**Four-jaw pneumatic centring gripper for robot wrists**

**Who needs it**
Assembly cells that pick square, oblong and oval parts. These parts must be centred in both directions in one pick, whatever their proportions.

**What it must do**
- Two pairs of jaws at right angles, each pair switched by its own valve. The two jaws of a pair move together.
- Travel of each jaw: 5 mm in one pair, 4.5 mm in the other.
- Closing force at 5 bar, gripping 30 mm ahead of the body: 110 N in the 5 mm pair and 125 N in the other, two jaws together.
- Carry a 1.2 kg part at rest by friction (coefficient 0.1, safety factor 2).
- Return a part's centre within 0.05 mm.
- Survive one finger alone meeting a fixed part at 7 bar and taking that pair's whole drive force.

**Size and mass**
- At most 90 mm across and 130 mm long, without fingers and air fittings.
- At most 1.5 kg.

**Surroundings**
- Indoor cells, 5 to 60 °C, two-shift work.
- Filtered air at 3 to 7 bar, not oiled.
- Regreasing of the jaws only at planned stops, without taking the gripper apart.

**What it joins**
- Wrists to ISO 9409-1-40-4-M6, flange 50 mm across, through the customer's adapter. One flat plate should do.
- M5 air fittings, all on one side.
- Existing fingers: two M4 screws 14 mm apart, with a key 4 mm wide and 1.5 mm high midway between them.

**Volume and cost**
- 300 a year.
- Factory cost of at most €600. No tooling that needs larger volumes to pay back.

Processes and suppliers are open.

## Design

An oblong part touches one pair of jaws before the other. If one drive moved all four jaws, it would stop there and the second pair would never grip. So each pair needs its own piston, and the two jaws of a pair must be tied together to centre anything. The hard load case is one finger alone against a fixed part at 7 bar, because then one lever and one jaw carry a whole piston's push. I call the 5 mm pair A and the 4.5 mm pair B.

**Two pistons on one centreline**

Each piston has to push two opposite jaws equally, so both want to act on the axis. Side by side, bores of 50 and 32 mm with three walls of 4 mm need 94 mm, more than the 90 allowed, and each would pull off centre. I put them in line. Piston A has a hollow rod, and rod B runs through it. The two cylinder sections take 32 + 26 = 58 mm of length, which I can afford.

To turn the pistons' motion outward I compare wedges with crank levers. A 45° wedge with friction 0.1 passes on (1 − 0.1)/(1 + 0.1) = 82% of its force, and needs ground inclined slots in every jaw. On lever A, pin friction costs about 0.1 × 315 N × 3 mm against 290 N × 15 mm, or 2%. Levers win on force and on cost.

The levers' rounded heels stand in a groove round each rod and their toes in a pocket in each jaw. Rod B's groove lies ahead of rod A, so the heads stay clear of each other's levers. That sets the pivots at two depths behind the guide plate's face, 40 mm for A and 23 mm for B. With the toes 5 mm deep, the output arms are 35 and 18 mm. Input arms of 15 and 16 mm give ratios of 2.33 and 1.125.

**Stroke and force**

Play at heel, pin and toe costs a jaw 0.14 × (1 + ratio): 0.47 mm for A and 0.30 mm for B. Piston strokes of 2.35 and 4.3 mm sweep the toes 5.48 and 4.84 mm, which leaves 5.02 and 4.54 mm of useful travel.

When closing, air acts on the ring between bore and rod. For A, π/4 × (50² − 32²) × 0.5 MPa = 580 N, or 248 N at the two jaws. For B, with a bore of 32 and a rod of 18, it is 275 N, or 244 N at the jaws. Much of this is lost in the slides. The finger grips 35 mm from the toe's push, and the flange resists that couple over about 17 mm, so friction of 0.1 takes 2 × 0.1 × 35/17 = 0.41 of the grip. That leaves about 176 and 173 N before the seals. With the seals I estimate 140 and 127 N. The lever pins' 2% still comes off, about 3 N in each pair, which leaves 137 and 124 N. B falls just short of its 125 N.

Opening is stronger: 1196 N on piston A and 563 N on piston B at 7 bar. One jaw alone can see 513 N in pair A and 500 N in pair B.

**Keeping the pair centred**

If rod A tilts, one heel goes forward and the other back, and both jaws shift the same way. One bush would give too short a base. I put a bronze bush on each side of the levers, with 0.03 mm of running play over at least 34 mm. The tilt is at most 0.03/34 = 0.0009 rad, and 14 mm × 0.0009 × 2.33 moves the centre by 0.03 mm. Rod B's heels bear only 6 mm from the axis, so it can run with 0.06 mm in two bushes, one in rod A's front end and one in the dividing wall. With the rods guided like this, the piston rims stand 0.2 mm clear of their bores and only the seals touch.

The pistons stop on faces narrower than their rims. Even at 3 bar, air reaches 707 mm² of piston A outside its 40 mm stop and lifts it off with 212 N.

**Jaws in crossed T-slots**

Rolling guides would add bought parts and width, so the jaws are plain greased slides. They are 16MnCr5, milled, case-hardened and ground, in hard-anodised slots in a 7075 plate. The worst couple is 513 N × 35 mm = 18 N m. Spread as two triangles over 25.5 mm of flange with 2.1 mm of bearing on each side, it peaks near 40 MPa. Mitred noses let all four jaws close together. One jaw serves all four places, which helps the cost.

The levers are also case-hardened 16MnCr5. Lever A's toe neck, 4.6 by 4 mm, sees 513 × 8/(4 × 4.6²/6) = 291 MPa, about half the core's yield.

**Everything from stock**

At 300 a year a casting tool would be spread over few pieces, and the bores, seats and slots would still need machining. The cost target settles it: all the made parts are cut from stock. The lever housing and both cylinder sections are 6061, turned and then milled, which also keeps the mass down. The cylinder bores are honed, hard anodised and polished for the O-rings. Piston A and rod B are 7075, turned, hard-anodised and ground where they slide. In stainless 420 they would weigh 0.33 kg instead of 0.12, the half-rings below included, and take the gripper to 1.65 kg. Piston B is 6061. The bush in rod A's front end is pressed in before that end is ground, because it widens the aluminium there by about 0.02 mm and the running play is only 0.03.

A heel bearing straight on 7075 would dent it: 1196 N on a heel 6.4 mm wide gives a contact pressure of about 1100 MPa, twice the yield. So half-rings cut from hardened C75S strip, 1 mm thick, line both sides of each groove. On the steel the pressure is about 1500 MPa, but a line contact gives way only at about 1.7 times the yield, which is over 2000 MPa for this strip. The half-rings are bonded in, with a 5.95 mm gauge between the two sides until the glue has set, so that the 5.9 mm heels stay free. The heels press them against the groove's sides and drag at them with at most 0.1 × 1196 = 120 N, or 1.3 MPa on a bond of 94 mm².

Each bore has an entry 1 mm wider than itself. It takes the neighbour's spigot and contains the front air duct, so the piston seal never drags over a hole.

Pins, dowels, screws, NBR O-rings and two check valves are bought. There are no cables. Four M5 ports stand on two flats on one side, with 2 mm ducts to the chamber ends. The rear face has four M6 threads on a 62 mm circle. A 10 mm screw head there stays outside radius 26, clear of a 50 mm wrist flange, so one flat adapter works.

**Putting it together**

1. Bond bushes A into the housing on one ground mandrel, and the half-rings into the grooves of both rods.
2. Pass piston A in from the rear and push the middle section over it.
3. Slide rod B in from the front and screw piston B to it. A slot in the rod's front end holds it against turning.
4. Push on the rear section. Four M5 × 60 screws clamp the stack. At 5 N m they give about 20 kN, against 1.4 kN of air pressure on the 51 mm joint.
5. Slide in the levers and their pins. Set screws lock pins A; the guide plate's screws cross the bores of pins B just past the pins' ends.
6. Lower the plate with its four jaws. The dowels stand out 10 mm and guide it before the toes reach the jaws, and lead-ins in the pockets draw the jaws into place.

The lever slots and T-slots stay open at the side, so they can be regreased in place.

**Check against the brief**

- Two pairs, switched separately: met, with one piston and two ports for each.
- Size: met, 80 mm across against 90, and 118 mm long over pads and boss against 130.
- Mass: met. Body 0.98, jaws 0.13, levers and pins 0.08, pistons, rod and half-rings 0.14, the rest 0.11: about 1.44 kg against 1.5.
- Travel: to be tested. At nominal sizes it is 5.02 and 4.54 mm after play, so tolerances can use up the margin. They must be summed before release, and the bores deepened if the sum falls short.
- Closing force: to be tested in pair A, where the estimate is 137 N against 110. Pair B misses, at about 124 N against 125: its bore must be made wider, and its grip then tested too.
- Payload of 1.2 kg: to be tested with the grip. (110 + 125) × 0.1/2/9.81 = 1.2 kg, at rest only. Fast moves need fingers that cup the part.
- Centre within 0.05 mm: to be tested. Rod A's tilt alone uses 0.03 either way; what the jaws and levers add has yet to be worked out.
- One finger at 7 bar: to be tested. The calculated stresses are well below yield, except where heel A presses on its half-ring: there it uses about 1500 of the 2000 MPa that the strip bears.
- Air at 3 to 7 bar, unoiled, 5 to 60 °C, two shifts: to be tested. Grease and NBR suit it. The wear of the anodised rods in their bronze bushes must be measured too.
- Regreasing without dismantling: met, through the open slots. The interval is to be tested.
- Wrist, fittings and fingers: met. Each jaw has two M4 threads 14 mm apart and, midway between them, a groove 4 mm wide and 2 mm deep for the 1.5 mm high key. Wrist flanges over 52 mm need a necked or two-part adapter.
- Cost: not costed. Bar stock, one common jaw and plain slides serve it. The two check valves and eight half-rings add to it. Quotes for all parts and the assembly time must be set against the €600 before release.
- No volume tooling: met, all the made parts are cut from bar or strip.

There are two more weaknesses. The grip relaxes when air is lost, since there is no spring, and the T-slots have no wipers against dirt. The second stays open: the buyer must say whether chips or dust reach the jaws, and if they do, the T-slots need wipers. The first can drop a part on someone, so two pilot-operated check valves come in the box, one for each pair's closing hose, with its pilot line from the same pair's opening hose. They are clipped to the robot's arm close to the wrist, so the gripper doesn't carry them. The jaws then stay under pressure when the air is cut, so each valve has a vent button on the gripper's side, to be pressed only with the part supported. A break in the hose between valve and port still drops the part, so the instructions keep people from under it. Whether the cell's guarding does so too is still to be asked of the buyer. How long the valves hold a 1.2 kg part with the air cut must be tested before release.

design.py (build123d, millimetres) builds the pieces and their assembly, and ends with product, the parts list, where each made piece names the folder of its shop programs. Its other words: bodies: what moves as one, the first standing still; joins: how the copies of a body hold; joints: a tree, each at 0 in the pose drawn; stops: copies that meet at the end of a range; loops: pins that close a linkage; order: each copy with the way it comes from, and how far; show: about six seconds of the product at work; stands: false if it is held, hung or bolted down; mounted: what a wall, door or bench holds; along: threaded on before the wire is fixed; yearly: how many are made in a year; spec: the ratings, loads, sizes and flows of such a product; drives: what moves each axis; tools: tool points with their payload.

FILE: design.py
"""Four-jaw pneumatic centring gripper with two drives.

Two cylinders stand in line behind a lever housing. Piston A has a hollow rod,
and rod B runs through it. Each rod runs in two bronze bushes, so that the
pistons touch their bores with their seals only. It swings two crank levers, and
these slide one pair of jaws in the T-slots of the guide plate. Pistons forward:
jaws open.
"""

import math

from build123d import *


# Body, from the jaw end to the rear
PLATE_D, PLATE_T, PLATE_EDGE = 80, 18, 0.7
HOUSING_D, HOUSING_L = 77, 36
BODY_D, MIDDLE_L, REAR_L = 75, 32, 26
BOSS_D, BOSS_H = 14, 3
EDGE, LEAD = 0.3, 0.5  # broken edges, lead-in chamfers
LABEL_W, LABEL_L, LABEL_T, LABEL_Z, LABEL_CORNER = 21, 12, 0.1, 7, 1
Z_HOUSING = PLATE_T
Z_MIDDLE = Z_HOUSING + HOUSING_L
Z_REAR = Z_MIDDLE + MIDDLE_L
Z_END = Z_REAR + REAR_L

# Guide plate
CENTRE_D = 20
NECK_W, NECK_DEPTH = 11, 12
TEE_W, TEE_Z, TEE_T = 18, 6, 5
LIP_EDGE = 0.4  # chamfer under each lip: it bears on a jaw's ground flange only, clear of the corner
WINDOW_R, WINDOW_L, WINDOW_W = 24, 18, 8  # the levers' way to the jaws
PLATE_SQUARE = 38

# Jaws: x runs outward from the middle of the key groove, z = 0 is the plate's face
JAW_R = 27  # when open
JAW_PLAY = 0.08  # the T-slot's anodising takes 0.03 of it
JAW_W, FLANGE_W = NECK_W - JAW_PLAY, 16
FLANGE_Z, JAW_BACK = TEE_Z + JAW_PLAY / 2, TEE_Z + TEE_T - JAW_PLAY / 2
PAD_L, PAD_H, KEY_W, KEY_DEPTH = 10, 3, 4, 2
JAW_END = KEY_W / 2 + PAD_L
NOSE_L, NOSE_Z, NOSE_W = 6, 1.5, 7
JAW_FILLET = 0.5  # in key groove and pocket and behind the nose, against cracks in the quench
RELIEF_W, RELIEF_DEPTH = 1, 0.2  # grinding relief under the flange
FINGER_THREAD, FINGER_PITCH, FINGER_DEPTH = 4, 14, 7
POCKET_L, POCKET_W, POCKET_Z, POCKET_CORNER = 7, 7, 1.5, 1.5  # takes the lever's tip
POCKET_LEAD = 1  # draws a jaw that lies 2 off its place onto the lever's tip

# Levers and their pins. Pair A stands upright, pair B lies across
TRAVEL = {"A": 5, "B": 4.5}  # of each jaw
STATIONS = {"A": (270, 90), "B": (0, 180)}
PIVOT_R = {"A": 29, "B": 22}
PIVOT_Z = {"A": 40, "B": 23}
PIN_D = {"A": 6, "B": 5}
KNOCK_OUT_D = {"A": 5.6, "B": 4.6}  # the far end of each pin's bore
SPOT_D = {"A": 9, "B": 7.5}
SPOT_AT = {"A": 19, "B": 16}  # the spot face's floor, from the middle of the slot
HUB_R = {"A": 6, "B": 4.5}
PIN_L, PIN_PLAY = 32, 0.04
PIN_SEAT = PIN_L / 2 + 0.2  # where the bore narrows, from the middle of the slot
IN_ARM = {"A": 15, "B": 16}
TIP_Z = 5  # where the levers bear in the jaws
SLOT_W, SLOT_DEPTH, MOUTH_W, MOUTH_DEPTH = 6.5, 29.5, 8, 13
LEVER_T = SLOT_W - 0.1
GROOVE_W, GROOVE_FILLET, TIP_PLAY = 6, 0.5, 0.1
HEEL_D, HEEL_NECK, HEEL_NECK_L = GROOVE_W - TIP_PLAY, 4.4, 4  # the end in the rod's groove
TOE_D, TOE_NECK, TOE_NECK_L = POCKET_L - TIP_PLAY, 4.6, 8  # the end in the jaw's pocket
TOE_T = POCKET_W - 2 * POCKET_CORNER
HEEL_END, TOE_END, CROOK, LEVER_FILLET, TOE_FILLET = 1.3, 2.5, 3.5, 2.5, 1
OUT_ARM = {k: PIVOT_Z[k] - TIP_Z for k in "AB"}
RATIO = {k: OUT_ARM[k] / IN_ARM[k] for k in "AB"}
LOST = {k: (TIP_PLAY + PIN_PLAY) * (1 + RATIO[k]) for k in "AB"}  # what the play at heel, pin and toe costs a jaw
STROKE = {k: math.ceil(20 * (TRAVEL[k] + LOST[k]) / RATIO[k]) / 20 for k in "AB"}  # 2.35 and 4.3
SWEEP = {k: STROKE[k] * RATIO[k] for k in "AB"}  # of a lever's toe, without play
SWING = {k: math.degrees(math.asin(STROKE[k] / 2 / IN_ARM[k])) for k in "AB"}  # each way
TOE_X = {k: (JAW_R - SWEEP[k] / 2 - PIVOT_R[k]) / math.cos(math.radians(SWING[k])) for k in "AB"}

# Cylinders
BORE = {"A": 50, "B": 32}
ROD = {"A": 32, "B": 18}
ENTRY_D = {"A": 51, "B": 33}  # each bore's wider entry takes the spigot, and lets the piston seal pass the front duct untouched
RUN = {"A": 0.03, "B": 0.06}  # of each rod in its bushes, on diameter
FREE, PILOT = 0.4, 0.04  # on diameter: free and centring fits
SPIGOT_PLAY = 0.08  # the entry's anodising takes 0.025 of it
SPIGOT_L = {"A": 13, "B": 6}
PISTON_L, RIM_RELIEF = 10, 1.5
STOP_D = {"A": 40, "B": 22}  # the pistons' stop faces: narrow, so that 3 bar lifts them off
HEAD_L = {"A": 7.5, "B": 4}  # the collar ahead of the heels, with its facing; that of rod A is its front journal
GROOVE_D = {"A": 24.5, "B": 8.5}
FACING_D, FACING_T, FACING_GAP = {"A": 30, "B": 17}, 1, 0.1  # hardened half-rings on both sides of each groove: the heels would dent the aluminium
CAVITY_D = 36
DISH_D, DISH_DEPTH = 36, 5  # lightens piston A
RECESS_D, RECESS_L, RECESS_Z = 24, 19, 27  # lightens rod A ahead of its inner seal, and holds grease
UNDERCUT_W, UNDERCUT_DEPTH = 1.2, 0.3  # grinding relief of rod A
STUB_D, STUB_L, STUB_GAP = 12, 4, 0.1  # rod B's end in its piston
DRIVER_W, DRIVER_DEPTH = 2.5, 1.5  # holds rod B while its screw is tightened
CHAMBER = {k: SPIGOT_L[k] + PISTON_L + STROKE[k] for k in "AB"}  # depth of each bore
HOUSING_END, MIDDLE_END = HOUSING_L + SPIGOT_L["A"], MIDDLE_L + SPIGOT_L["B"]
Z_PISTON = {"A": Z_HOUSING + HOUSING_END, "B": Z_MIDDLE + MIDDLE_END}
Z_ROD = {k: PIVOT_Z[k] - STROKE[k] / 2 - GROOVE_W / 2 - HEAD_L[k] for k in "AB"}
ROD_L = {k: Z_PISTON[k] - Z_ROD[k] for k in "AB"}
FACING_Z = {k: (Z_ROD[k] + HEAD_L[k] - FACING_T, Z_ROD[k] + HEAD_L[k] + GROOVE_W) for k in "AB"}

# Bushes. Rod A ties its two jaws together, and its tilt would shift them both: it has a bush on each side of
# its levers, which hold the pair's centre within 0.03. Rod B has one in rod A and one in the dividing wall.
# Bushes A are bonded, since the lever slots cross the front seat and a press fit would go out of round.
BUSH_D = {"A": 35, "B": 21}  # of the seats
BUSH_L = {"A": 7, "B": 6}
BUSH_OVER = {"A": -0.03, "B": 0.06}  # bush less seat: A's bond line, B's interference
CLOSE_IN = {"A": 0, "B": 0.04}  # what a bush's bore loses as it goes in
BUSH_SINK = 0.5  # below a piston's stop
BUSH_A_Z = (10.5, HOUSING_END - BUSH_SINK - BUSH_L["A"])  # in the lever housing
BUSH_B_Z = CHAMBER["A"] + BUSH_SINK  # in the middle section

# Metric O-rings of NBR 70: cord, groove depth, groove width. Those that slide are squeezed 12%, as is usual for air
SLIDING, STATIC, SMALL = (2.5, 2.2, 3.3), (2, 1.6, 2.7), (1.5, 1.2, 2)
SEAL_LEAD = (0.5, 1.4)  # 20 degree lead-in, across and along
SPIGOT_SEAL_Z, PISTON_SEAL_Z = 3.2, 5.5
ROD_SEAL_Z = {"A": HOUSING_L + 2, "B": MIDDLE_L + 2.7}
INNER_SEAL_Z = ROD_L["A"] + 1  # between the two rods

# Radial air ports M5 on the underside, one row to close and one to open: angle and z in each cylinder section.
# Each row stands on a flat 21 wide, which leaves a fitting's hexagon and its spanner free
PORT_THREAD, PORT_DEPTH, PORT_FACE, PORT_ANGLE = 5, 5.5, 36, 20
DUCT_D, DUCT_Z = 2, 1.2  # from each end of the chamber
PORTS = {k: [(90 - PORT_ANGLE, SPIGOT_L[k] + DUCT_Z), (90 + PORT_ANGLE, CHAMBER[k] - DUCT_Z)] for k in "AB"}
ENTRY_L = {k: SPIGOT_L[k] + 2 * DUCT_Z for k in "AB"}

# Screws and dowels
PITCH = {4: 0.7, 5: 0.8, 6: 1}
CLEARANCE = {4: 4.5, 5: 5.5, 6: 6.6}
SCREW, HEAD_D, HEAD_H, SOCKET = 5, 8.5, 5, 4  # ISO 4762 M5
PLATE_SINK_D, PLATE_SINK = 10, 5.3
PLATE_SCREW_L, PLATE_SCREW_FREE, PLATE_SCREW_DEPTH = 30, 9.5, 19  # free length and thread are in the housing
BODY_SQUARE, BODY_SCREW_L, BODY_SINK_D, BODY_SINK, BODY_SCREW_DEPTH = 44, 60, 9.5, 5.5, 9
PISTON_SCREW, PISTON_SCREW_L, PISTON_SINK_D, PISTON_SINK, PISTON_SCREW_DEPTH = 6, 12, 11, 3.5, 11.5
BUTTON_D, BUTTON_H = 10.5, 3.3  # ISO 7380 M6
SET_SCREW, SET_SCREW_L, SET_SCREW_TIP, SET_SCREW_Y, SET_SCREW_FREE = 4, 6, 2.5, -10, 10  # ISO 4026 M4
DOWEL_D, DOWEL_L, DOWEL_TIGHT, DOWEL_SLIP = 4, 16, 3.98, 4.02
DOWEL_OUT = 10  # pilots the guide plate before the levers' tips reach the jaws
TIGHT_DEPTH, SLIP_DEPTH = DOWEL_L - DOWEL_OUT + 1, DOWEL_OUT + 1
PLATE_DOWELS, HOUSING_DOWEL, MIDDLE_DOWEL = [(13, -30), (-13, 30)], (30, -10), (-30, -10)
MOUNT_THREAD, MOUNT_PCD, MOUNT_DEPTH, MOUNT_DOWEL, MOUNT_DOWEL_DEPTH = 6, 62, 10, (0, -22), 6
POINT = 140  # the drills' point angle

# Ratings
BAR, MOST_BAR = 5, 7
CLOSING_SECONDS = 0.04
GRIP_Z = -30  # where the fingers grip
GRIP = {"A": 110, "B": 125}
FRICTION, SAFETY = 0.1, 2  # the trade's basis for a workpiece held by friction alone, at rest; fast moves need fingers that cup it
PAYLOAD = round(sum(GRIP.values()) * FRICTION / SAFETY / 9.81, 1)
PULL = {k: math.pi / 4 * (BORE[k] ** 2 - ROD[k] ** 2) / 10 for k in "AB"}  # newtons a bar, closing
PUSH = {"A": math.pi / 4 * (BORE["A"] ** 2 - ROD["B"] ** 2) / 10, "B": math.pi / 4 * BORE["B"] ** 2 / 10}  # the same, opening
MOST_GRIP = {k: round(PUSH[k] * MOST_BAR / RATIO[k]) for k in "AB"}  # 513 and 500 newtons: opening at 7 bar, without friction

UP = (Align.CENTER, Align.CENTER, Align.MIN)


def square(side):
    return [(x * side / 2, y * side / 2) for x, y in ((1, 1), (-1, 1), (-1, -1), (1, -1))]


def polar(r, angle, y=0):
    """The point r along a station's direction and y across it."""
    c, s = math.cos(math.radians(angle)), math.sin(math.radians(angle))
    return r * c - y * s, r * s + y * c


def drilled(thread, depth):
    """How deep the tap drill goes for a blind thread."""
    return depth + 3 * PITCH[thread]


def chamfered(corners):
    """A half section's points. A corner is (r, z), (r, z, chamfer) or (r, z, (across, along))."""
    points = []
    for i, (r, z, *size) in enumerate(corners):
        if not size:
            points.append((r, z))
            continue
        across, along = size[0] if isinstance(size[0], tuple) else (size[0], size[0])
        for r1, z1, *_ in (corners[i - 1], corners[(i + 1) % len(corners)]):
            points.append((r + math.copysign(across, r1 - r), z) if abs(z1 - z) < 1e-6 else (r, z + math.copysign(along, z1 - z)))
    return points


def half_section(corners):
    with BuildSketch(Plane.XZ) as sketch:
        with BuildLine():
            Polyline(chamfered(corners), close=True)
        make_face()
    return sketch.sketch


def ring_groove(d0, d1, z, width):
    """The half section of a groove between two diameters, centred on z."""
    return half_section([(d0 / 2, z - width / 2), (d1 / 2, z - width / 2), (d1 / 2, z + width / 2), (d0 / 2, z + width / 2)])


def piston_groove(bore, z, ring):
    return ring_groove(bore - 2 * ring[1], bore, z, ring[2])


def rod_groove(rod, z, ring):
    return ring_groove(rod, rod + 2 * ring[1], z, ring[2])


def blind_hole(d, depth, mouth=EDGE):
    """A drilled hole from z = 0 down, with its countersink and the drill's point."""
    tip = d / 2 / math.tan(math.radians(POINT / 2))
    with BuildPart() as hole:
        revolve(half_section([(0, 0), (d / 2 + mouth, 0), (d / 2, -mouth), (d / 2, -depth), (0, -depth - tip)]), Axis.Z)
    return hole.part


def tapped_hole(thread, depth, mouth=EDGE, free=0):
    """A blind thread from z = 0 down, after a free length at clearance size."""
    r, core, end = thread / 2, (thread - PITCH[thread]) / 2, drilled(thread, depth)
    slope = 1 / math.tan(math.radians(POINT / 2))
    wide = CLEARANCE[thread] / 2 if free else r
    entry = [(wide, -free), (r, -free - (wide - r) * slope)] if free else []
    with BuildPart() as hole:
        revolve(half_section([(0, 0), (wide + mouth, 0), (wide, -mouth), *entry, (r, -depth), (core, -depth), (core, -end), (0, -end - core * slope)]), Axis.Z)
    return hole.part


def front(z=0):
    """A face that looks toward the jaws."""
    return lambda x, y: Location((x, y, z), (180, 0, 0))


def back(z):
    """A face that looks toward the wrist."""
    return lambda x, y: Location((x, y, z))


def air_port(pair):
    """The flat along the whole section, M5 thread and duct, from z = 0 on the flat down into the bore."""
    with BuildPart() as port:
        Box(BODY_D, BODY_D, BODY_D / 2 - PORT_FACE, align=UP)
        add(tapped_hole(PORT_THREAD, PORT_DEPTH))
        Cylinder(DUCT_D / 2, PORT_FACE - BORE[pair] / 2 + DUCT_D / 2, rotation=(180, 0, 0), align=UP)
    return port.part


def port_places(pair):
    return [Rot(0, 0, angle) * Location((PORT_FACE, 0, z), (0, 90, 0)) for angle, z in PORTS[pair]]


# Half sections of the turned pieces: the outside from front to rear, then the inside from rear to front
PLATE_OUT = [(PLATE_D / 2, 0, PLATE_EDGE), (PLATE_D / 2, PLATE_T, EDGE)]
PLATE_IN = [(CENTRE_D / 2, PLATE_T, EDGE), (CENTRE_D / 2, 0, EDGE)]

SPIGOT_R = {k: (ENTRY_D[k] - SPIGOT_PLAY) / 2 for k in "AB"}
SEAT_R = {k: BUSH_D[k] / 2 for k in "AB"}
FREE_R = {k: (ROD[k] + FREE) / 2 for k in "AB"}
BARREL = {k: [(BORE[k] / 2, CHAMBER[k]), (BORE[k] / 2, ENTRY_L[k] + SEAL_LEAD[1]), (ENTRY_D[k] / 2, ENTRY_L[k]), (ENTRY_D[k] / 2, 0, SEAL_LEAD)] for k in "AB"}

HOUSING_OUT = [(HOUSING_D / 2, 0, EDGE), (HOUSING_D / 2, HOUSING_L, EDGE), (SPIGOT_R["A"], HOUSING_L), (SPIGOT_R["A"], HOUSING_END, LEAD)]
HOUSING_IN = [(SEAT_R["A"], HOUSING_END, EDGE), (SEAT_R["A"], BUSH_A_Z[1]), (FREE_R["A"], BUSH_A_Z[1], EDGE), (FREE_R["A"], BUSH_A_Z[0] + BUSH_L["A"]),
              (SEAT_R["A"], BUSH_A_Z[0] + BUSH_L["A"]), (SEAT_R["A"], BUSH_A_Z[0]), (CAVITY_D / 2, BUSH_A_Z[0] - 1), (CAVITY_D / 2, 0, LEAD)]

MIDDLE_OUT = [(BODY_D / 2, 0, EDGE), (BODY_D / 2, MIDDLE_L, EDGE), (SPIGOT_R["B"], MIDDLE_L), (SPIGOT_R["B"], MIDDLE_END, LEAD)]
MIDDLE_IN = [(FREE_R["B"], MIDDLE_END, EDGE), (FREE_R["B"], BUSH_B_Z + BUSH_L["B"]), (SEAT_R["B"], BUSH_B_Z + BUSH_L["B"]), (SEAT_R["B"], CHAMBER["A"], LEAD), *BARREL["A"]]

REAR_OUT = [(BODY_D / 2, 0, EDGE), (BODY_D / 2, REAR_L, LEAD), ((BOSS_D - PILOT) / 2, REAR_L), ((BOSS_D - PILOT) / 2, REAR_L + BOSS_H, LEAD)]
REAR_IN = [(0, REAR_L + BOSS_H), (0, CHAMBER["B"]), *BARREL["B"]]


def piston_rim(pair, z):
    """The outside of a piston that begins at z: a stop face each side, and the rim relieved to let the air in."""
    stop, rim = STOP_D[pair] / 2, (BORE[pair] - FREE) / 2
    return [(stop, z, EDGE), (stop, z + RIM_RELIEF), (rim, z + RIM_RELIEF, EDGE), (rim, z + PISTON_L - RIM_RELIEF, EDGE), (stop, z + PISTON_L - RIM_RELIEF), (stop, z + PISTON_L, EDGE)]


ROD_R = {k: (ROD[k] - RUN[k]) / 2 for k in "AB"}
PISTON_A_OUT = [(ROD_R["A"], 0, SEAL_LEAD), (ROD_R["A"], ROD_L["A"]), *piston_rim("A", ROD_L["A"])]
PISTON_A_END = ROD_L["A"] + PISTON_L
PISTON_A_IN = [(DISH_D / 2, PISTON_A_END, EDGE), (DISH_D / 2, PISTON_A_END - DISH_DEPTH), (FREE_R["B"], PISTON_A_END - DISH_DEPTH, EDGE),
               (FREE_R["B"], BUSH_L["B"]), (SEAT_R["B"], BUSH_L["B"]), (SEAT_R["B"], 0, LEAD)]

ROD_B_END = ROD_L["B"] + STUB_L
ROD_B_OUT = [(ROD_R["B"], 0, LEAD), (ROD_R["B"], ROD_L["B"] - STUB_GAP, SEAL_LEAD), ((STUB_D - PILOT) / 2, ROD_L["B"] - STUB_GAP), ((STUB_D - PILOT) / 2, ROD_B_END, LEAD)]

PISTON_B_OUT = piston_rim("B", 0)
PISTON_B_IN = [(PISTON_SINK_D / 2, PISTON_L, EDGE), (PISTON_SINK_D / 2, PISTON_L - PISTON_SINK), (CLEARANCE[PISTON_SCREW] / 2, PISTON_L - PISTON_SINK), (CLEARANCE[PISTON_SCREW] / 2, STUB_L),
               (STUB_D / 2, STUB_L), (STUB_D / 2, SMALL[2], EDGE), (STUB_D / 2 + SMALL[1], SMALL[2]), (STUB_D / 2 + SMALL[1], 0, EDGE)]

BUSH_OUT = {k: [((BUSH_D[k] + BUSH_OVER[k]) / 2, 0, EDGE), ((BUSH_D[k] + BUSH_OVER[k]) / 2, BUSH_L[k], LEAD)] for k in "AB"}
BUSH_IN = {k: [((ROD[k] + CLOSE_IN[k]) / 2, BUSH_L[k], EDGE), ((ROD[k] + CLOSE_IN[k]) / 2, 0, EDGE)] for k in "AB"}


def make_guide_plate():
    with BuildPart() as plate:
        revolve(half_section(PLATE_OUT + PLATE_IN), Axis.Z)
        for across in (Plane.XZ, Plane.YZ):
            with BuildSketch(across):
                with Locations((0, NECK_DEPTH / 2)):
                    Rectangle(NECK_W, NECK_DEPTH)
                with Locations((0, TEE_Z + TEE_T / 2)):
                    Rectangle(TEE_W, TEE_T)
                with Locations((0, TEE_Z)):
                    Trapezoid(NECK_W + 2 * LIP_EDGE, LIP_EDGE, 45, rotation=180, align=(Align.CENTER, Align.MIN))
            extrude(amount=PLATE_D, both=True, mode=Mode.SUBTRACT)
        with BuildSketch(Plane.XY.offset(NECK_DEPTH)):
            with PolarLocations(WINDOW_R, 4):
                SlotOverall(WINDOW_L, WINDOW_W)
        extrude(amount=PLATE_T - NECK_DEPTH, mode=Mode.SUBTRACT)
        with Locations([front()(*at) for at in square(PLATE_SQUARE)]):
            CounterBoreHole(CLEARANCE[SCREW] / 2, PLATE_SINK_D / 2, PLATE_SINK)
            CounterSinkHole(CLEARANCE[SCREW] / 2, PLATE_SINK_D / 2 + EDGE, counter_sink_angle=90)
        with Locations([back(PLATE_T)(*at) for at in PLATE_DOWELS]):
            add(blind_hole(DOWEL_SLIP, SLIP_DEPTH), mode=Mode.SUBTRACT)
    return plate.part


def pivot_place(pair, angle, z=0):
    """At a pivot: x outward, y toward the wrist, z along the pin toward its spot face."""
    return Rot(0, 0, angle) * Location((PIVOT_R[pair], 0, PIVOT_Z[pair] - z), (90, 0, 0))


SET_SCREWS = [polar(PIVOT_R["A"], angle, SET_SCREW_Y) for angle in STATIONS["A"]]


def make_lever_housing():
    with BuildPart() as housing:
        revolve(half_section(HOUSING_OUT + HOUSING_IN), Axis.Z)
        revolve(piston_groove(ENTRY_D["A"], HOUSING_L + SPIGOT_SEAL_Z, STATIC), Axis.Z, mode=Mode.SUBTRACT)
        revolve(rod_groove(ROD["A"], ROD_SEAL_Z["A"], SLIDING), Axis.Z, mode=Mode.SUBTRACT)
        Box(SLOT_W, HOUSING_D, SLOT_DEPTH, align=UP, mode=Mode.SUBTRACT)
        Box(MOUTH_W, HOUSING_D, MOUTH_DEPTH, align=UP, mode=Mode.SUBTRACT)
        Box(HOUSING_D, SLOT_W, MOUTH_DEPTH, align=UP, mode=Mode.SUBTRACT)
        for pair, angles in STATIONS.items():
            with Locations([pivot_place(pair, angle, Z_HOUSING) for angle in angles]):
                Cylinder(KNOCK_OUT_D[pair] / 2, HOUSING_D, mode=Mode.SUBTRACT)
                with Locations((0, 0, SPOT_AT[pair])):
                    add(blind_hole(PIN_D[pair], SPOT_AT[pair] + PIN_SEAT), mode=Mode.SUBTRACT)
                    Cylinder(SPOT_D[pair] / 2, HOUSING_D / 2, align=UP, mode=Mode.SUBTRACT)
        with Locations([front()(*at) for at in square(PLATE_SQUARE)]):
            add(tapped_hole(SCREW, PLATE_SCREW_DEPTH, free=PLATE_SCREW_FREE), mode=Mode.SUBTRACT)
        with Locations([front()(*at) for at in SET_SCREWS]):
            Hole(SET_SCREW / 2, PIVOT_Z["A"] - Z_HOUSING)
            add(blind_hole(CLEARANCE[SET_SCREW], SET_SCREW_FREE), mode=Mode.SUBTRACT)
        with Locations([back(HOUSING_L)(*at) for at in square(BODY_SQUARE)]):
            add(tapped_hole(SCREW, BODY_SCREW_DEPTH), mode=Mode.SUBTRACT)
        with Locations([front()(*at) for at in PLATE_DOWELS] + [back(HOUSING_L)(*HOUSING_DOWEL)]):
            add(blind_hole(DOWEL_TIGHT, TIGHT_DEPTH), mode=Mode.SUBTRACT)
    return housing.part


def make_middle_section():
    with BuildPart() as middle:
        revolve(half_section(MIDDLE_OUT + MIDDLE_IN), Axis.Z)
        revolve(piston_groove(ENTRY_D["B"], MIDDLE_L + SPIGOT_SEAL_Z, STATIC), Axis.Z, mode=Mode.SUBTRACT)
        revolve(rod_groove(ROD["B"], ROD_SEAL_Z["B"], SLIDING), Axis.Z, mode=Mode.SUBTRACT)
        with Locations([front()(*at) for at in square(BODY_SQUARE)]):
            CounterSinkHole(CLEARANCE[SCREW] / 2, CLEARANCE[SCREW] / 2 + EDGE, counter_sink_angle=90)
        with Locations(front()(*HOUSING_DOWEL)):
            add(blind_hole(DOWEL_SLIP, SLIP_DEPTH), mode=Mode.SUBTRACT)
        with Locations(back(MIDDLE_L)(*MIDDLE_DOWEL)):
            add(blind_hole(DOWEL_TIGHT, TIGHT_DEPTH), mode=Mode.SUBTRACT)
        with Locations(port_places("A")):
            add(air_port("A"), mode=Mode.SUBTRACT)
    return middle.part


MOUNT_HOLES = [polar(MOUNT_PCD / 2, angle) for angle in range(0, 360, 90)]


def make_rear_section():
    with BuildPart() as rear:
        revolve(half_section(REAR_OUT + REAR_IN), Axis.Z)
        with Locations([back(REAR_L)(*at) for at in square(BODY_SQUARE)]):
            CounterBoreHole(CLEARANCE[SCREW] / 2, BODY_SINK_D / 2, BODY_SINK)
        with Locations([back(REAR_L)(*at) for at in MOUNT_HOLES]):
            add(tapped_hole(MOUNT_THREAD, MOUNT_DEPTH), mode=Mode.SUBTRACT)
        with Locations(front()(*MIDDLE_DOWEL)):
            add(blind_hole(DOWEL_SLIP, SLIP_DEPTH), mode=Mode.SUBTRACT)
        with Locations(back(REAR_L)(*MOUNT_DOWEL)):
            add(blind_hole(DOWEL_SLIP, MOUNT_DOWEL_DEPTH), mode=Mode.SUBTRACT)
        with Locations(port_places("B")):
            add(air_port("B"), mode=Mode.SUBTRACT)
    return rear.part


NOSE_X = -JAW_END - NOSE_L
MITRE = (FLANGE_W - NOSE_W) / 2  # lets all four jaws close together
JAW_PLAN = [(JAW_END, FLANGE_W / 2), (JAW_END, -FLANGE_W / 2), (NOSE_X + MITRE, -FLANGE_W / 2), (NOSE_X, -NOSE_W / 2), (NOSE_X, NOSE_W / 2), (NOSE_X + MITRE, FLANGE_W / 2)]
FINGER_HOLES = [(-FINGER_PITCH / 2, 0), (FINGER_PITCH / 2, 0)]


def make_jaw():
    with BuildPart() as jaw:
        with BuildSketch(Plane.XY.offset(-PAD_H)):
            Polygon(*JAW_PLAN[::-1], align=None)
        extrude(amount=PAD_H + JAW_BACK)
        with BuildSketch(Plane.YZ):
            with Locations((JAW_W / 2, FLANGE_Z)):
                Rectangle(FLANGE_W, FLANGE_Z + PAD_H, align=(Align.MIN, Align.MAX))
                Rectangle(RELIEF_DEPTH, RELIEF_W, align=(Align.MAX, Align.MAX))
            mirror(about=Plane.YZ)
        extrude(amount=-NOSE_X, both=True, mode=Mode.SUBTRACT)
        with BuildSketch(Plane.XZ):
            with Locations((0, -PAD_H)):
                RectangleRounded(KEY_W, 2 * KEY_DEPTH, JAW_FILLET)
            with Locations((NOSE_X, -PAD_H)):
                RectangleRounded(2 * NOSE_L, 2 * (PAD_H + NOSE_Z), JAW_FILLET)
        extrude(amount=FLANGE_W, both=True, mode=Mode.SUBTRACT)
        with BuildSketch(Plane.XY.offset(POCKET_Z)):
            RectangleRounded(POCKET_L, POCKET_W, POCKET_CORNER)
        extrude(amount=JAW_BACK - POCKET_Z, mode=Mode.SUBTRACT)
        fillet(jaw.edges(Select.LAST).group_by(Axis.Z)[0], JAW_FILLET)
        with BuildSketch(Plane.XY.offset(JAW_BACK)):
            RectangleRounded(POCKET_L + 2 * POCKET_LEAD, POCKET_W + 2 * POCKET_LEAD, POCKET_CORNER + POCKET_LEAD)
        extrude(amount=-POCKET_LEAD, taper=45, mode=Mode.SUBTRACT)
        with Locations([front(-PAD_H)(*at) for at in FINGER_HOLES]):
            add(tapped_hole(FINGER_THREAD, FINGER_DEPTH, LEAD), mode=Mode.SUBTRACT)
    return jaw.part


def lever_outline(pair):
    """At mid stroke, about the pivot: the heel points to the rod along -x, the toe to the jaw along -y."""
    hub, heel, toe = HUB_R[pair], Vector(-IN_ARM[pair], 0), Vector(TOE_X[pair], -OUT_ARM[pair])
    with BuildSketch() as outline:
        with BuildLine():
            RadiusArc((hub, 0), (0, hub), -hub)
            Polyline((0, hub), heel + (HEEL_NECK_L, HEEL_NECK / 2), heel + (0, HEEL_NECK / 2), heel - (0, HEEL_NECK / 2), heel + (HEEL_NECK_L, -HEEL_NECK / 2), (-hub, -CROOK),
                     toe + (-TOE_NECK / 2, TOE_NECK_L), toe - (TOE_NECK / 2, 0), toe + (TOE_NECK / 2, 0), toe + (TOE_NECK / 2, TOE_NECK_L), (hub, 0))
        make_face()
        with Locations(heel):
            Circle(HEEL_D / 2)
        with Locations(toe):
            Circle(TOE_D / 2)
        fillet([corner for corner in outline.vertices() if is_hollow(outline.face(), corner)], LEVER_FILLET)
        with Locations(heel - (HEEL_END, 0)):
            Rectangle(HEEL_D, HEEL_D, align=(Align.MAX, Align.CENTER), mode=Mode.SUBTRACT)
        with Locations(toe - (0, TOE_END)):
            Rectangle(TOE_D, TOE_D, align=(Align.CENTER, Align.MAX), mode=Mode.SUBTRACT)
    return outline.sketch


def is_hollow(face, corner):
    """True at an inside corner: there the metal fills more than half of a small circle."""
    probe = Face(Wire.make_circle(0.1, Plane(Vector(corner))))
    return probe.area - sum(rest.area for rest in probe.cut(face).faces()) > 0.505 * probe.area


def lever(pair):
    with BuildPart() as crank:
        extrude(lever_outline(pair), amount=LEVER_T / 2, both=True)
        with BuildSketch(Plane.YZ):
            with Locations((TOE_NECK_L - OUT_ARM[pair], TOE_T / 2)):
                RectangleRounded(2 * TOE_NECK_L, LEVER_T, TOE_FILLET, align=(Align.MAX, Align.MIN))
            mirror(about=Plane.XZ)
        extrude(amount=IN_ARM[pair], both=True, mode=Mode.SUBTRACT)
        with Locations(back(LEVER_T / 2)(0, 0), front(-LEVER_T / 2)(0, 0)):
            CounterSinkHole((PIN_D[pair] + PIN_PLAY) / 2, (PIN_D[pair] + PIN_PLAY) / 2 + EDGE, counter_sink_angle=90)
    return crank.part


def make_lever_a():
    return lever("A")


def make_lever_b():
    return lever("B")


GROOVE_LEAD = {"A": SEAL_LEAD, "B": (EDGE, EDGE)}  # the rear edge of rod A's groove passes the rod seal


def lever_groove(pair):
    """The groove that takes two levers' heels and the facings on both sides of them."""
    rod, root, z0, z1, (across, along) = ROD_R[pair], GROOVE_D[pair] / 2, HEAD_L[pair] - FACING_T, HEAD_L[pair] + GROOVE_W + FACING_T, GROOVE_LEAD[pair]
    with BuildSketch(Plane.XZ) as groove:
        with BuildLine():
            Polyline((rod + 1, z0 - EDGE), (rod + 1, z1 + along), (rod, z1 + along), (rod - across, z1), (root, z1), (root, z0), (rod - EDGE, z0), (rod, z0 - EDGE), close=True)
        make_face()
        fillet(groove.vertices().group_by(Axis.X)[0], GROOVE_FILLET)
    return groove.sketch


def make_piston_a():
    with BuildPart() as piston:
        revolve(half_section(PISTON_A_OUT + PISTON_A_IN), Axis.Z)
        revolve(lever_groove("A"), Axis.Z, mode=Mode.SUBTRACT)
        revolve(ring_groove(ROD["A"] - 2 * UNDERCUT_DEPTH, ROD["A"], ROD_L["A"] - UNDERCUT_W / 2, UNDERCUT_W), Axis.Z, mode=Mode.SUBTRACT)
        revolve(piston_groove(BORE["A"], ROD_L["A"] + PISTON_SEAL_Z, SLIDING), Axis.Z, mode=Mode.SUBTRACT)
        revolve(rod_groove(ROD["B"], INNER_SEAL_Z, SLIDING), Axis.Z, mode=Mode.SUBTRACT)
        revolve(ring_groove(ROD["B"], RECESS_D, RECESS_Z, RECESS_L), Axis.Z, mode=Mode.SUBTRACT)
    return piston.part


def make_rod_b():
    with BuildPart() as rod:
        revolve(half_section(ROD_B_OUT + [(0, ROD_B_END), (0, 0)]), Axis.Z)
        revolve(lever_groove("B"), Axis.Z, mode=Mode.SUBTRACT)
        Box(DRIVER_W, ROD["B"], DRIVER_DEPTH, align=UP, mode=Mode.SUBTRACT)
        with Locations(back(ROD_B_END)(0, 0)):
            add(tapped_hole(PISTON_SCREW, PISTON_SCREW_DEPTH), mode=Mode.SUBTRACT)
    return rod.part


def make_piston_b():
    with BuildPart() as piston:
        revolve(half_section(PISTON_B_OUT + PISTON_B_IN), Axis.Z)
        revolve(piston_groove(BORE["B"], PISTON_SEAL_Z, SLIDING), Axis.Z, mode=Mode.SUBTRACT)
    return piston.part


def bush(pair):
    with BuildPart() as sleeve:
        revolve(half_section(BUSH_OUT[pair] + BUSH_IN[pair]), Axis.Z)
    return sleeve.part


def make_bush_a():
    return bush("A")


def make_bush_b():
    return bush("B")


def facing(pair):
    """Half a ring, its middle toward +x: it goes into the groove from the side."""
    with BuildPart() as half:
        with BuildSketch():
            Circle(FACING_D[pair] / 2)
            Circle(GROOVE_D[pair] / 2 + GROOVE_FILLET + FACING_GAP, mode=Mode.SUBTRACT)
            with Locations((FACING_GAP, 0)):
                Rectangle(ROD[pair], ROD[pair], align=(Align.MIN, Align.CENTER), mode=Mode.INTERSECT)
        extrude(amount=FACING_T)
    return half.part


def make_facing_a():
    return facing("A")


def make_facing_b():
    return facing("B")


# Bought parts
def make_cap_screw(length):
    with BuildPart() as screw:
        revolve(half_section([(0, -length), (SCREW / 2, -length, 0.6), (SCREW / 2, 0), (HEAD_D / 2, 0), (HEAD_D / 2, HEAD_H, (0.4, 0.5)), (0, HEAD_H)]), Axis.Z)
        with BuildSketch(Plane.XY.offset(HEAD_H)):
            RegularPolygon(SOCKET / 2, 6, major_radius=False)
        extrude(amount=-0.55 * HEAD_H, mode=Mode.SUBTRACT)
    return screw.part


def make_piston_screw():
    with BuildPart() as screw:
        revolve(half_section([(0, -PISTON_SCREW_L), (PISTON_SCREW / 2, -PISTON_SCREW_L, 0.6), (PISTON_SCREW / 2, 0), (0, 0)]), Axis.Z)
        with BuildSketch(Plane.XZ):
            with BuildLine():
                Polyline((PISTON_SCREW / 2, BUTTON_H), (0, BUTTON_H), (0, 0), (BUTTON_D / 2, 0), (BUTTON_D / 2, 0.6))
                RadiusArc((BUTTON_D / 2, 0.6), (PISTON_SCREW / 2, BUTTON_H), -PISTON_SCREW)
            make_face()
        revolve(axis=Axis.Z)
        with BuildSketch(Plane.XY.offset(BUTTON_H)):
            RegularPolygon(SOCKET / 2, 6, major_radius=False)
        extrude(amount=-2.1, mode=Mode.SUBTRACT)
    return screw.part


def make_set_screw():
    with BuildPart() as screw:
        revolve(half_section([(0, -SET_SCREW_L), (SET_SCREW / 2, -SET_SCREW_L, (SET_SCREW - SET_SCREW_TIP) / 2), (SET_SCREW / 2, 0), (0, 0)]), Axis.Z)
        with BuildSketch():
            RegularPolygon(SET_SCREW / 4, 6, major_radius=False)
        extrude(amount=-SET_SCREW / 2, mode=Mode.SUBTRACT)
    return screw.part


def make_pin(d, length):
    with BuildPart() as pin:
        Cylinder(d / 2, length, align=UP)
        chamfer(pin.edges().filter_by(GeomType.CIRCLE), d / 10)
    return pin.part


def make_o_ring(bore, cord):
    with BuildPart() as ring:
        Torus((bore + cord) / 2, cord / 2)
    return ring.part


def make_label():
    with BuildPart() as label:
        Cylinder(BODY_D / 2 + LABEL_T, LABEL_L, align=UP)
        Hole(BODY_D / 2)
        with BuildSketch(Plane.XZ):
            RectangleRounded(LABEL_W, LABEL_L, LABEL_CORNER, align=(Align.CENTER, Align.MIN))
        extrude(amount=BODY_D, mode=Mode.INTERSECT)
    return label.part


O_RINGS = {  # bore and cord
    "Piston seal A": (45, SLIDING[0]),
    "Piston seal B": (27.5, SLIDING[0]),
    "Rod seal A": (ROD["A"], SLIDING[0]),
    "Rod seal B": (ROD["B"], SLIDING[0]),
    "Joint seal A": (47, STATIC[0]),
    "Joint seal B": (29, STATIC[0]),
    "Stub seal": (STUB_D, SMALL[0]),
}

POSE = Location((0, 0, PLATE_D / 2), (-90, 0, 0))


def at_depth(z):
    return POSE * Pos(0, 0, z)


def lever_place(pair, angle):
    return POSE * pivot_place(pair, angle) * Rot(0, 0, SWING[pair])


if __name__ == "__main__":
    jaw, lever_a, lever_b, bush_a, bush_b = make_jaw(), make_lever_a(), make_lever_b(), make_bush_a(), make_bush_b()
    plate_screw, body_screw, set_screw = make_cap_screw(PLATE_SCREW_L), make_cap_screw(BODY_SCREW_L), make_set_screw()
    pin_a, pin_b, dowel = make_pin(PIN_D["A"], PIN_L), make_pin(PIN_D["B"], PIN_L), make_pin(DOWEL_D, DOWEL_L)
    facing_a, facing_b = make_facing_a(), make_facing_b()
    seal = {name: make_o_ring(*size) for name, size in O_RINGS.items()}
    dowels = [back(Z_HOUSING - DOWEL_OUT)(*at) for at in PLATE_DOWELS] + [front(Z_MIDDLE + DOWEL_OUT)(*HOUSING_DOWEL), front(Z_REAR + DOWEL_OUT)(*MIDDLE_DOWEL)]
    assembly = Compound(children=[
        at_depth(Z_REAR) * make_rear_section(),  # Rear section-1
        at_depth(Z_MIDDLE) * make_middle_section(),  # Middle section-1
        at_depth(Z_HOUSING) * make_lever_housing(),  # Lever housing-1
        at_depth(0) * make_guide_plate(),  # Guide plate-1
        *[POSE * Rot(0, 0, angle) * Pos(JAW_R, 0, 0) * jaw for angle in STATIONS["A"] + STATIONS["B"]],  # Jaw
        *[lever_place("A", angle) * lever_a for angle in STATIONS["A"]],  # Lever A
        *[lever_place("B", angle) * lever_b for angle in STATIONS["B"]],  # Lever B
        *[POSE * pivot_place("A", angle) * Pos(0, 0, -PIN_L / 2) * pin_a for angle in STATIONS["A"]],  # Pivot pin A
        *[POSE * pivot_place("B", angle) * Pos(0, 0, -PIN_L / 2) * pin_b for angle in STATIONS["B"]],  # Pivot pin B
        at_depth(Z_ROD["A"]) * make_piston_a(),  # Piston A-1
        at_depth(Z_ROD["B"]) * make_rod_b(),  # Rod B-1
        *[at_depth(z) * Rot(0, 0, angle) * facing_a for angle in STATIONS["A"] for z in FACING_Z["A"]],  # Facing A
        *[at_depth(z) * Rot(0, 0, angle) * facing_b for angle in STATIONS["B"] for z in FACING_Z["B"]],  # Facing B
        at_depth(Z_PISTON["B"]) * make_piston_b(),  # Piston B-1
        at_depth(Z_HOUSING + BUSH_A_Z[0]) * bush_a,  # Bush A-1
        POSE * front(Z_HOUSING + BUSH_A_Z[1] + BUSH_L["A"])(0, 0) * bush_a,  # Bush A-2
        at_depth(Z_ROD["A"]) * bush_b,  # Bush B-1
        at_depth(Z_MIDDLE + BUSH_B_Z) * bush_b,  # Bush B-2
        at_depth(Z_PISTON["A"] + PISTON_SEAL_Z) * seal["Piston seal A"],  # Piston seal A-1
        at_depth(Z_PISTON["B"] + PISTON_SEAL_Z) * seal["Piston seal B"],  # Piston seal B-1
        at_depth(Z_HOUSING + ROD_SEAL_Z["A"]) * seal["Rod seal A"],  # Rod seal A-1
        at_depth(Z_ROD["A"] + INNER_SEAL_Z) * seal["Rod seal B"],  # Rod seal B-1
        at_depth(Z_MIDDLE + ROD_SEAL_Z["B"]) * seal["Rod seal B"],  # Rod seal B-2
        at_depth(Z_MIDDLE + SPIGOT_SEAL_Z) * seal["Joint seal A"],  # Joint seal A-1
        at_depth(Z_REAR + SPIGOT_SEAL_Z) * seal["Joint seal B"],  # Joint seal B-1
        at_depth(Z_PISTON["B"] + SMALL[2] / 2) * seal["Stub seal"],  # Stub seal-1
        at_depth(Z_PISTON["B"] + PISTON_L - PISTON_SINK) * make_piston_screw(),  # Piston screw-1
        *[POSE * front(PLATE_SINK)(*at) * plate_screw for at in square(PLATE_SQUARE)],  # Plate screw
        *[POSE * back(Z_END - BODY_SINK)(*at) * body_screw for at in square(BODY_SQUARE)],  # Body screw
        *[POSE * front(PIVOT_Z["A"] - PIN_D["A"] / 2 - SET_SCREW_L)(*at) * set_screw for at in SET_SCREWS],  # Set screw
        *[POSE * place * dowel for place in dowels],  # Dowel
        at_depth(Z_REAR + LABEL_Z) * make_label(),  # Label-1
    ])


def spot(place, *point):
    """A point of a placed piece, in the product's frame."""
    return [round(v, 4) for v in (place * Pos(*point)).position]


def way(x, y, z):
    """A direction of the gripper's own frame, in the product's frame."""
    return [round(x, 6), round(z, 6), round(-y, 6)]


def copies(name, count):
    return [f"{name}-{n + 1}" for n in range(count)]


REARWARD, FORWARD = way(0, 0, 1), way(0, 0, -1)
CRANKS = [(pair, n + 1, angle) for pair in "AB" for n, angle in enumerate(STATIONS[pair])]
JAWS = dict(zip([(pair, n) for pair, n, _ in CRANKS], copies("Jaw", 4)))
OUTWARD = {angle: way(*polar(1, angle), 0) for _, _, angle in CRANKS}
INWARD = {angle: way(*polar(-1, angle), 0) for _, _, angle in CRANKS}
ALONG_PIN = {angle: way(*polar(0, angle, -1), 0) for _, _, angle in CRANKS}
PALE, OLIVE = "#a6a898 anodised aluminium", "#72733f anodised aluminium"

product = {
    "name": "Four-jaw two-drive pneumatic centring gripper",
    "yearly": 300,
    "pieces": {
        "Rear section": {"folder": "rear_section", "material": "aluminium 6061-T6", "finish": PALE},
        "Middle section": {"folder": "middle_section", "material": "aluminium 6061-T6", "finish": PALE},
        "Lever housing": {"folder": "lever_housing", "material": "aluminium 6061-T6", "finish": PALE},
        "Guide plate": {"folder": "guide_plate", "material": "aluminium 7075-T6", "finish": OLIVE},
        "Jaw": {"folder": "jaw", "material": "case-hardening steel 16MnCr5", "finish": "steel"},
        "Lever A": {"folder": "lever_a", "material": "case-hardening steel 16MnCr5", "finish": "blackened steel"},
        "Lever B": {"folder": "lever_b", "material": "case-hardening steel 16MnCr5", "finish": "blackened steel"},
        "Piston A": {"folder": "piston_a", "material": "aluminium 7075-T6", "finish": OLIVE},
        "Rod B": {"folder": "rod_b", "material": "aluminium 7075-T6", "finish": OLIVE},
        "Facing A": {"folder": "facing_a", "material": "spring steel C75S", "finish": "steel"},
        "Facing B": {"folder": "facing_b", "material": "spring steel C75S", "finish": "steel"},
        "Piston B": {"folder": "piston_b", "material": "aluminium 6061-T6", "finish": PALE},
        "Bush A": {"folder": "bush_a", "material": "phosphor bronze", "finish": "bronze"},
        "Bush B": {"folder": "bush_b", "material": "phosphor bronze", "finish": "bronze"},
        **{f"Pivot pin {k}": {"bought": f"hardened and ground dowel pin ISO 8734 {PIN_D[k]} x {PIN_L}", "material": "bearing steel 100Cr6", "finish": "steel"} for k in "AB"},
        **{name: {"bought": f"ORING {bore:g}x{cord:g}", "material": "rubber NBR"} for name, (bore, cord) in O_RINGS.items()},
        "Piston screw": {"bought": f"ISO7380 M{PISTON_SCREW}x{PISTON_SCREW_L}", "finish": "blackened steel"},
        "Plate screw": {"bought": f"ISO4762 M{SCREW}x{PLATE_SCREW_L}", "finish": "blackened steel"},
        "Body screw": {"bought": f"ISO4762 M{SCREW}x{BODY_SCREW_L}", "finish": "blackened steel"},
        "Set screw": {"bought": f"ISO4026 M{SET_SCREW}x{SET_SCREW_L}", "finish": "blackened steel"},
        "Dowel": {"bought": f"ISO2338 {DOWEL_D}x{DOWEL_L}"},
        "Label": {"bought": f"blank self-adhesive polyester label {LABEL_W} x {LABEL_L}", "material": "PET", "finish": "#c4c7cf plastic", "grams": 0.04},
    },
    "bodies": {
        "body": ["Rear section-1", "Middle section-1", "Lever housing-1", "Guide plate-1"],
        "piston A": ["Piston A-1", "Bush B-1", "Piston seal A-1", "Rod seal B-1", *copies("Facing A", 4)],
        "piston B": ["Rod B-1", "Piston B-1", "Piston seal B-1", "Stub seal-1", "Piston screw-1", *copies("Facing B", 4)],
        **{f"lever {k}{n}": [f"Lever {k}-{n}"] for k, n, _ in CRANKS},
        **{f"jaw {k}{n}": [JAWS[k, n]] for k, n, _ in CRANKS},
    },
    "joins": [
        # Retaining compound; both bushes A cure against their shoulders on one ground mandrel, which sets them in line
        *[[sleeve, "Lever housing-1", "glue"] for sleeve in copies("Bush A", 2)],
        # Pressed in before rod A's front journal is ground to size, since it widens the aluminium there
        ["Bush B-1", "Piston A-1", "press"],
        ["Bush B-2", "Middle section-1", "press"],
        *[[dowel, "Lever housing-1", "press"] for dowel in copies("Dowel", 3)],
        ["Dowel-4", "Middle section-1", "press"],
        ["Label-1", "Rear section-1", "glue"],
        # Epoxy; the heels only press the facings on and drag at them
        *[[half, "Piston A-1", "glue"] for half in copies("Facing A", 4)],
        *[[half, "Rod B-1", "glue"] for half in copies("Facing B", 4)],
        # Medium thread locker on every screw; M5 and M6 are tightened to 5 N m, the set screws to 1.5
        ["Piston screw-1", "Rod B-1", "glue"],
        *[[screw, "Lever housing-1", "glue"] for screw in copies("Set screw", 2) + copies("Plate screw", 4) + copies("Body screw", 4)],
    ],
    "joints": [
        *[{"name": f"piston {k}", "type": "slide", "on": "body", "moves": f"piston {k}", "at": spot(POSE, 0, 0, Z_PISTON[k]), "axis": REARWARD, "range": [0, STROKE[k]]} for k in "AB"],
        *[{"name": f"lever {k}{n}", "type": "hinge", "on": "body", "moves": f"lever {k}{n}", "at": spot(lever_place(k, a), 0, 0, 0), "axis": ALONG_PIN[a], "range": [-2 * SWING[k], 0]} for k, n, a in CRANKS],
        # A jaw's range is the toe's whole sweep; the play leaves 5 and 4.5 of it
        *[{"name": f"jaw {k}{n}", "type": "slide", "on": "body", "moves": f"jaw {k}{n}", "at": spot(POSE, *polar(JAW_R, a), TEE_Z), "axis": INWARD[a], "range": [0, SWEEP[k]]} for k, n, a in CRANKS],
    ],
    "loops": [
        *[{"between": [f"piston {k}", f"lever {k}{n}"], "type": "slot", "at": spot(lever_place(k, a), -IN_ARM[k], 0, 0), "axis": ALONG_PIN[a], "along": OUTWARD[a]} for k, n, a in CRANKS],
        *[{"between": [f"jaw {k}{n}", f"lever {k}{n}"], "type": "slot", "at": spot(lever_place(k, a), TOE_X[k], -OUT_ARM[k], 0), "axis": ALONG_PIN[a], "along": REARWARD} for k, n, a in CRANKS],
    ],
    "stops": [
        {"joint": "piston A", "at": 0, "between": ["Piston A-1", "Lever housing-1"]},
        {"joint": "piston A", "at": STROKE["A"], "between": ["Piston A-1", "Middle section-1"]},
        {"joint": "piston B", "at": 0, "between": ["Piston B-1", "Middle section-1"]},
        {"joint": "piston B", "at": STROKE["B"], "between": ["Piston B-1", "Rear section-1"]},
    ],
    # Supply: air at 3 to 7 bar from the host's two 5/2 valves, one M5 port to each end of each cylinder. Nothing is electric.
    # A pilot-operated check valve with a vent button goes into each closing hose, on the robot's arm; both come in the box.
    # The air need not be oiled: bores, rods, bushes and seals are greased for life with lithium soap grease NLGI 2 as they go in.
    # So are pins, heels, toes and T-slots, which are greased again through the open lever slots and the ends of the T-slots.
    # Rated is the pull that closes the jaws at 5 bar; peak is the push that opens them at 7 bar
    "drives": [
        {"joint": f"piston {k}", "by": [barrel, f"Piston {k}-1"], "rated": round(PULL[k] * BAR), "peak": round(PUSH[k] * MOST_BAR), "speed": STROKE[k] / CLOSING_SECONDS}
        for k, barrel in (("A", "Middle section-1"), ("B", "Rear section-1"))
    ],
    "tools": [{"on": "Jaw-2", "at": spot(POSE, 0, 0, GRIP_Z), "payload_kg": PAYLOAD}],  # the user's four fingers share the load
    "order": [
        {"put": ["Lever housing-1"]},
        {"put": ["Bush A-1"], "from": FORWARD, "travel": 25},
        {"put": ["Bush A-2"], "from": REARWARD, "travel": 15},
        {"put": ["Dowel-1", "Dowel-2"], "from": FORWARD, "travel": 10},
        {"put": ["Dowel-3"], "from": REARWARD, "travel": 25},
        {"put": ["Rod seal A-1"], "from": REARWARD, "travel": 15},
        {"put": ["Joint seal A-1"], "from": REARWARD, "travel": 15},
        {"group": "piston A", "steps": [
            {"put": ["Piston A-1"]},
            *[{"put": copies("Facing A", 4)[2 * n:2 * n + 2], "from": OUTWARD[a], "travel": 20} for n, a in enumerate(STATIONS["A"])],
            {"put": ["Bush B-1"], "from": FORWARD, "travel": 15},
            {"put": ["Rod seal B-1"], "from": REARWARD, "travel": 15},
            {"put": ["Piston seal A-1"], "from": REARWARD, "travel": 10},
        ]},
        {"put": ["@piston A"], "from": REARWARD, "travel": 45},
        {"group": "middle", "steps": [
            {"put": ["Middle section-1"]},
            {"put": ["Bush B-2"], "from": FORWARD, "travel": 35},
            {"put": ["Dowel-4"], "from": REARWARD, "travel": 20},
            {"put": ["Rod seal B-2"], "from": REARWARD, "travel": 15},
            {"put": ["Joint seal B-1"], "from": REARWARD, "travel": 10},
        ]},
        {"put": ["@middle"], "from": REARWARD, "travel": 30},
        {"group": "rod B", "steps": [
            {"put": ["Rod B-1"]},
            *[{"put": copies("Facing B", 4)[2 * n:2 * n + 2], "from": OUTWARD[a], "travel": 20} for n, a in enumerate(STATIONS["B"])],
        ]},
        {"put": ["@rod B"], "from": FORWARD, "travel": 90},
        {"put": ["Stub seal-1"], "from": REARWARD, "travel": 10},
        {"group": "piston B", "steps": [
            {"put": ["Piston B-1"]},
            {"put": ["Piston seal B-1"], "from": REARWARD, "travel": 10},
        ]},
        {"put": ["@piston B"], "from": REARWARD, "travel": 10},
        {"put": ["Piston screw-1"], "from": REARWARD, "travel": 20},
        {"put": ["Rear section-1"], "from": REARWARD, "travel": 25},
        {"put": copies("Body screw", 4), "from": REARWARD, "travel": 70},
        *[step for k, n, a in CRANKS for step in (
            {"put": [f"Lever {k}-{n}"], "from": OUTWARD[a], "travel": 40},
            {"put": [f"Pivot pin {k}-{n}"], "from": ALONG_PIN[a], "travel": 60},
        )],
        {"put": copies("Set screw", 2), "from": FORWARD, "travel": 40},
        # The body is held upright with both pistons forward. Each jaw is pushed in flush with the mouth of its slot in the
        # level plate, where its grease holds it; the dowels pilot the plate first, then the pockets' lead-ins set the jaws
        {"group": "plate", "steps": [
            {"put": ["Guide plate-1"]},
            *[{"put": [JAWS[k, n]], "from": OUTWARD[a], "travel": 35} for k, n, a in CRANKS],
        ]},
        {"put": ["@plate"], "from": FORWARD, "travel": 20},
        {"put": copies("Plate screw", 4), "from": FORWARD, "travel": 45},
        {"put": ["Label-1"], "from": way(0, -1, 0), "travel": 10},
    ],
    "show": [
        {"move": {"piston A": STROKE["A"]}, "seconds": 1},
        {"move": {"piston B": STROKE["B"]}, "seconds": 1},
        {"move": {"piston A": 0, "piston B": 0}, "seconds": 1},
        {"move": {"piston B": STROKE["B"]}, "seconds": 1},
        {"move": {"piston A": STROKE["A"]}, "seconds": 1},
        {"move": {"piston A": 0, "piston B": 0}, "seconds": 1},
    ],
    "stands": False,
    "mounted": ["Rear section-1"],
    "spec": {
        "grams": 1500,
        "size": [PLATE_D, Z_END + BOSS_H + PAD_H, PLATE_D],
        "mates": [["Rear section-1", f"PCD {MOUNT_PCD}"], ["Rear section-1", f"M{PORT_THREAD}"], ["Middle section-1", f"M{PORT_THREAD}"], ["Jaw-1", f"M{FINGER_THREAD}"]],
        "work": [{"drive": f"piston {k}", "by": "fluid", "out": f"jaw {k}1", "travel": TRAVEL[k], "newtons": GRIP[k], "rated": round(PULL[k] * BAR)} for k in "AB"],
        "flows": [
            {"of": "air", "bar": MOST_BAR, "in": spot(POSE, *polar(PORT_FACE - 1, a), z0 + z), "out": spot(POSE, 0, (BORE[k] + STOP_D[k]) / 4, z0 + z), "bore": DUCT_D}
            for k, z0 in (("A", Z_MIDDLE), ("B", Z_REAR)) for a, z in PORTS[k]
        ],
        "loads": [
            {"in": "Middle section-1", "bar": MOST_BAR},
            {"in": "Rear section-1", "bar": MOST_BAR},
            # One finger alone meets a fixed part that lies off centre, and takes its piston's whole push
            *[{"on": JAWS[k, n], "newtons": MOST_GRIP[k], "way": INWARD[a], "at": spot(POSE, *polar(JAW_R, a), GRIP_Z)} for k, n, a in CRANKS if n == 1],
        ],
    },
}
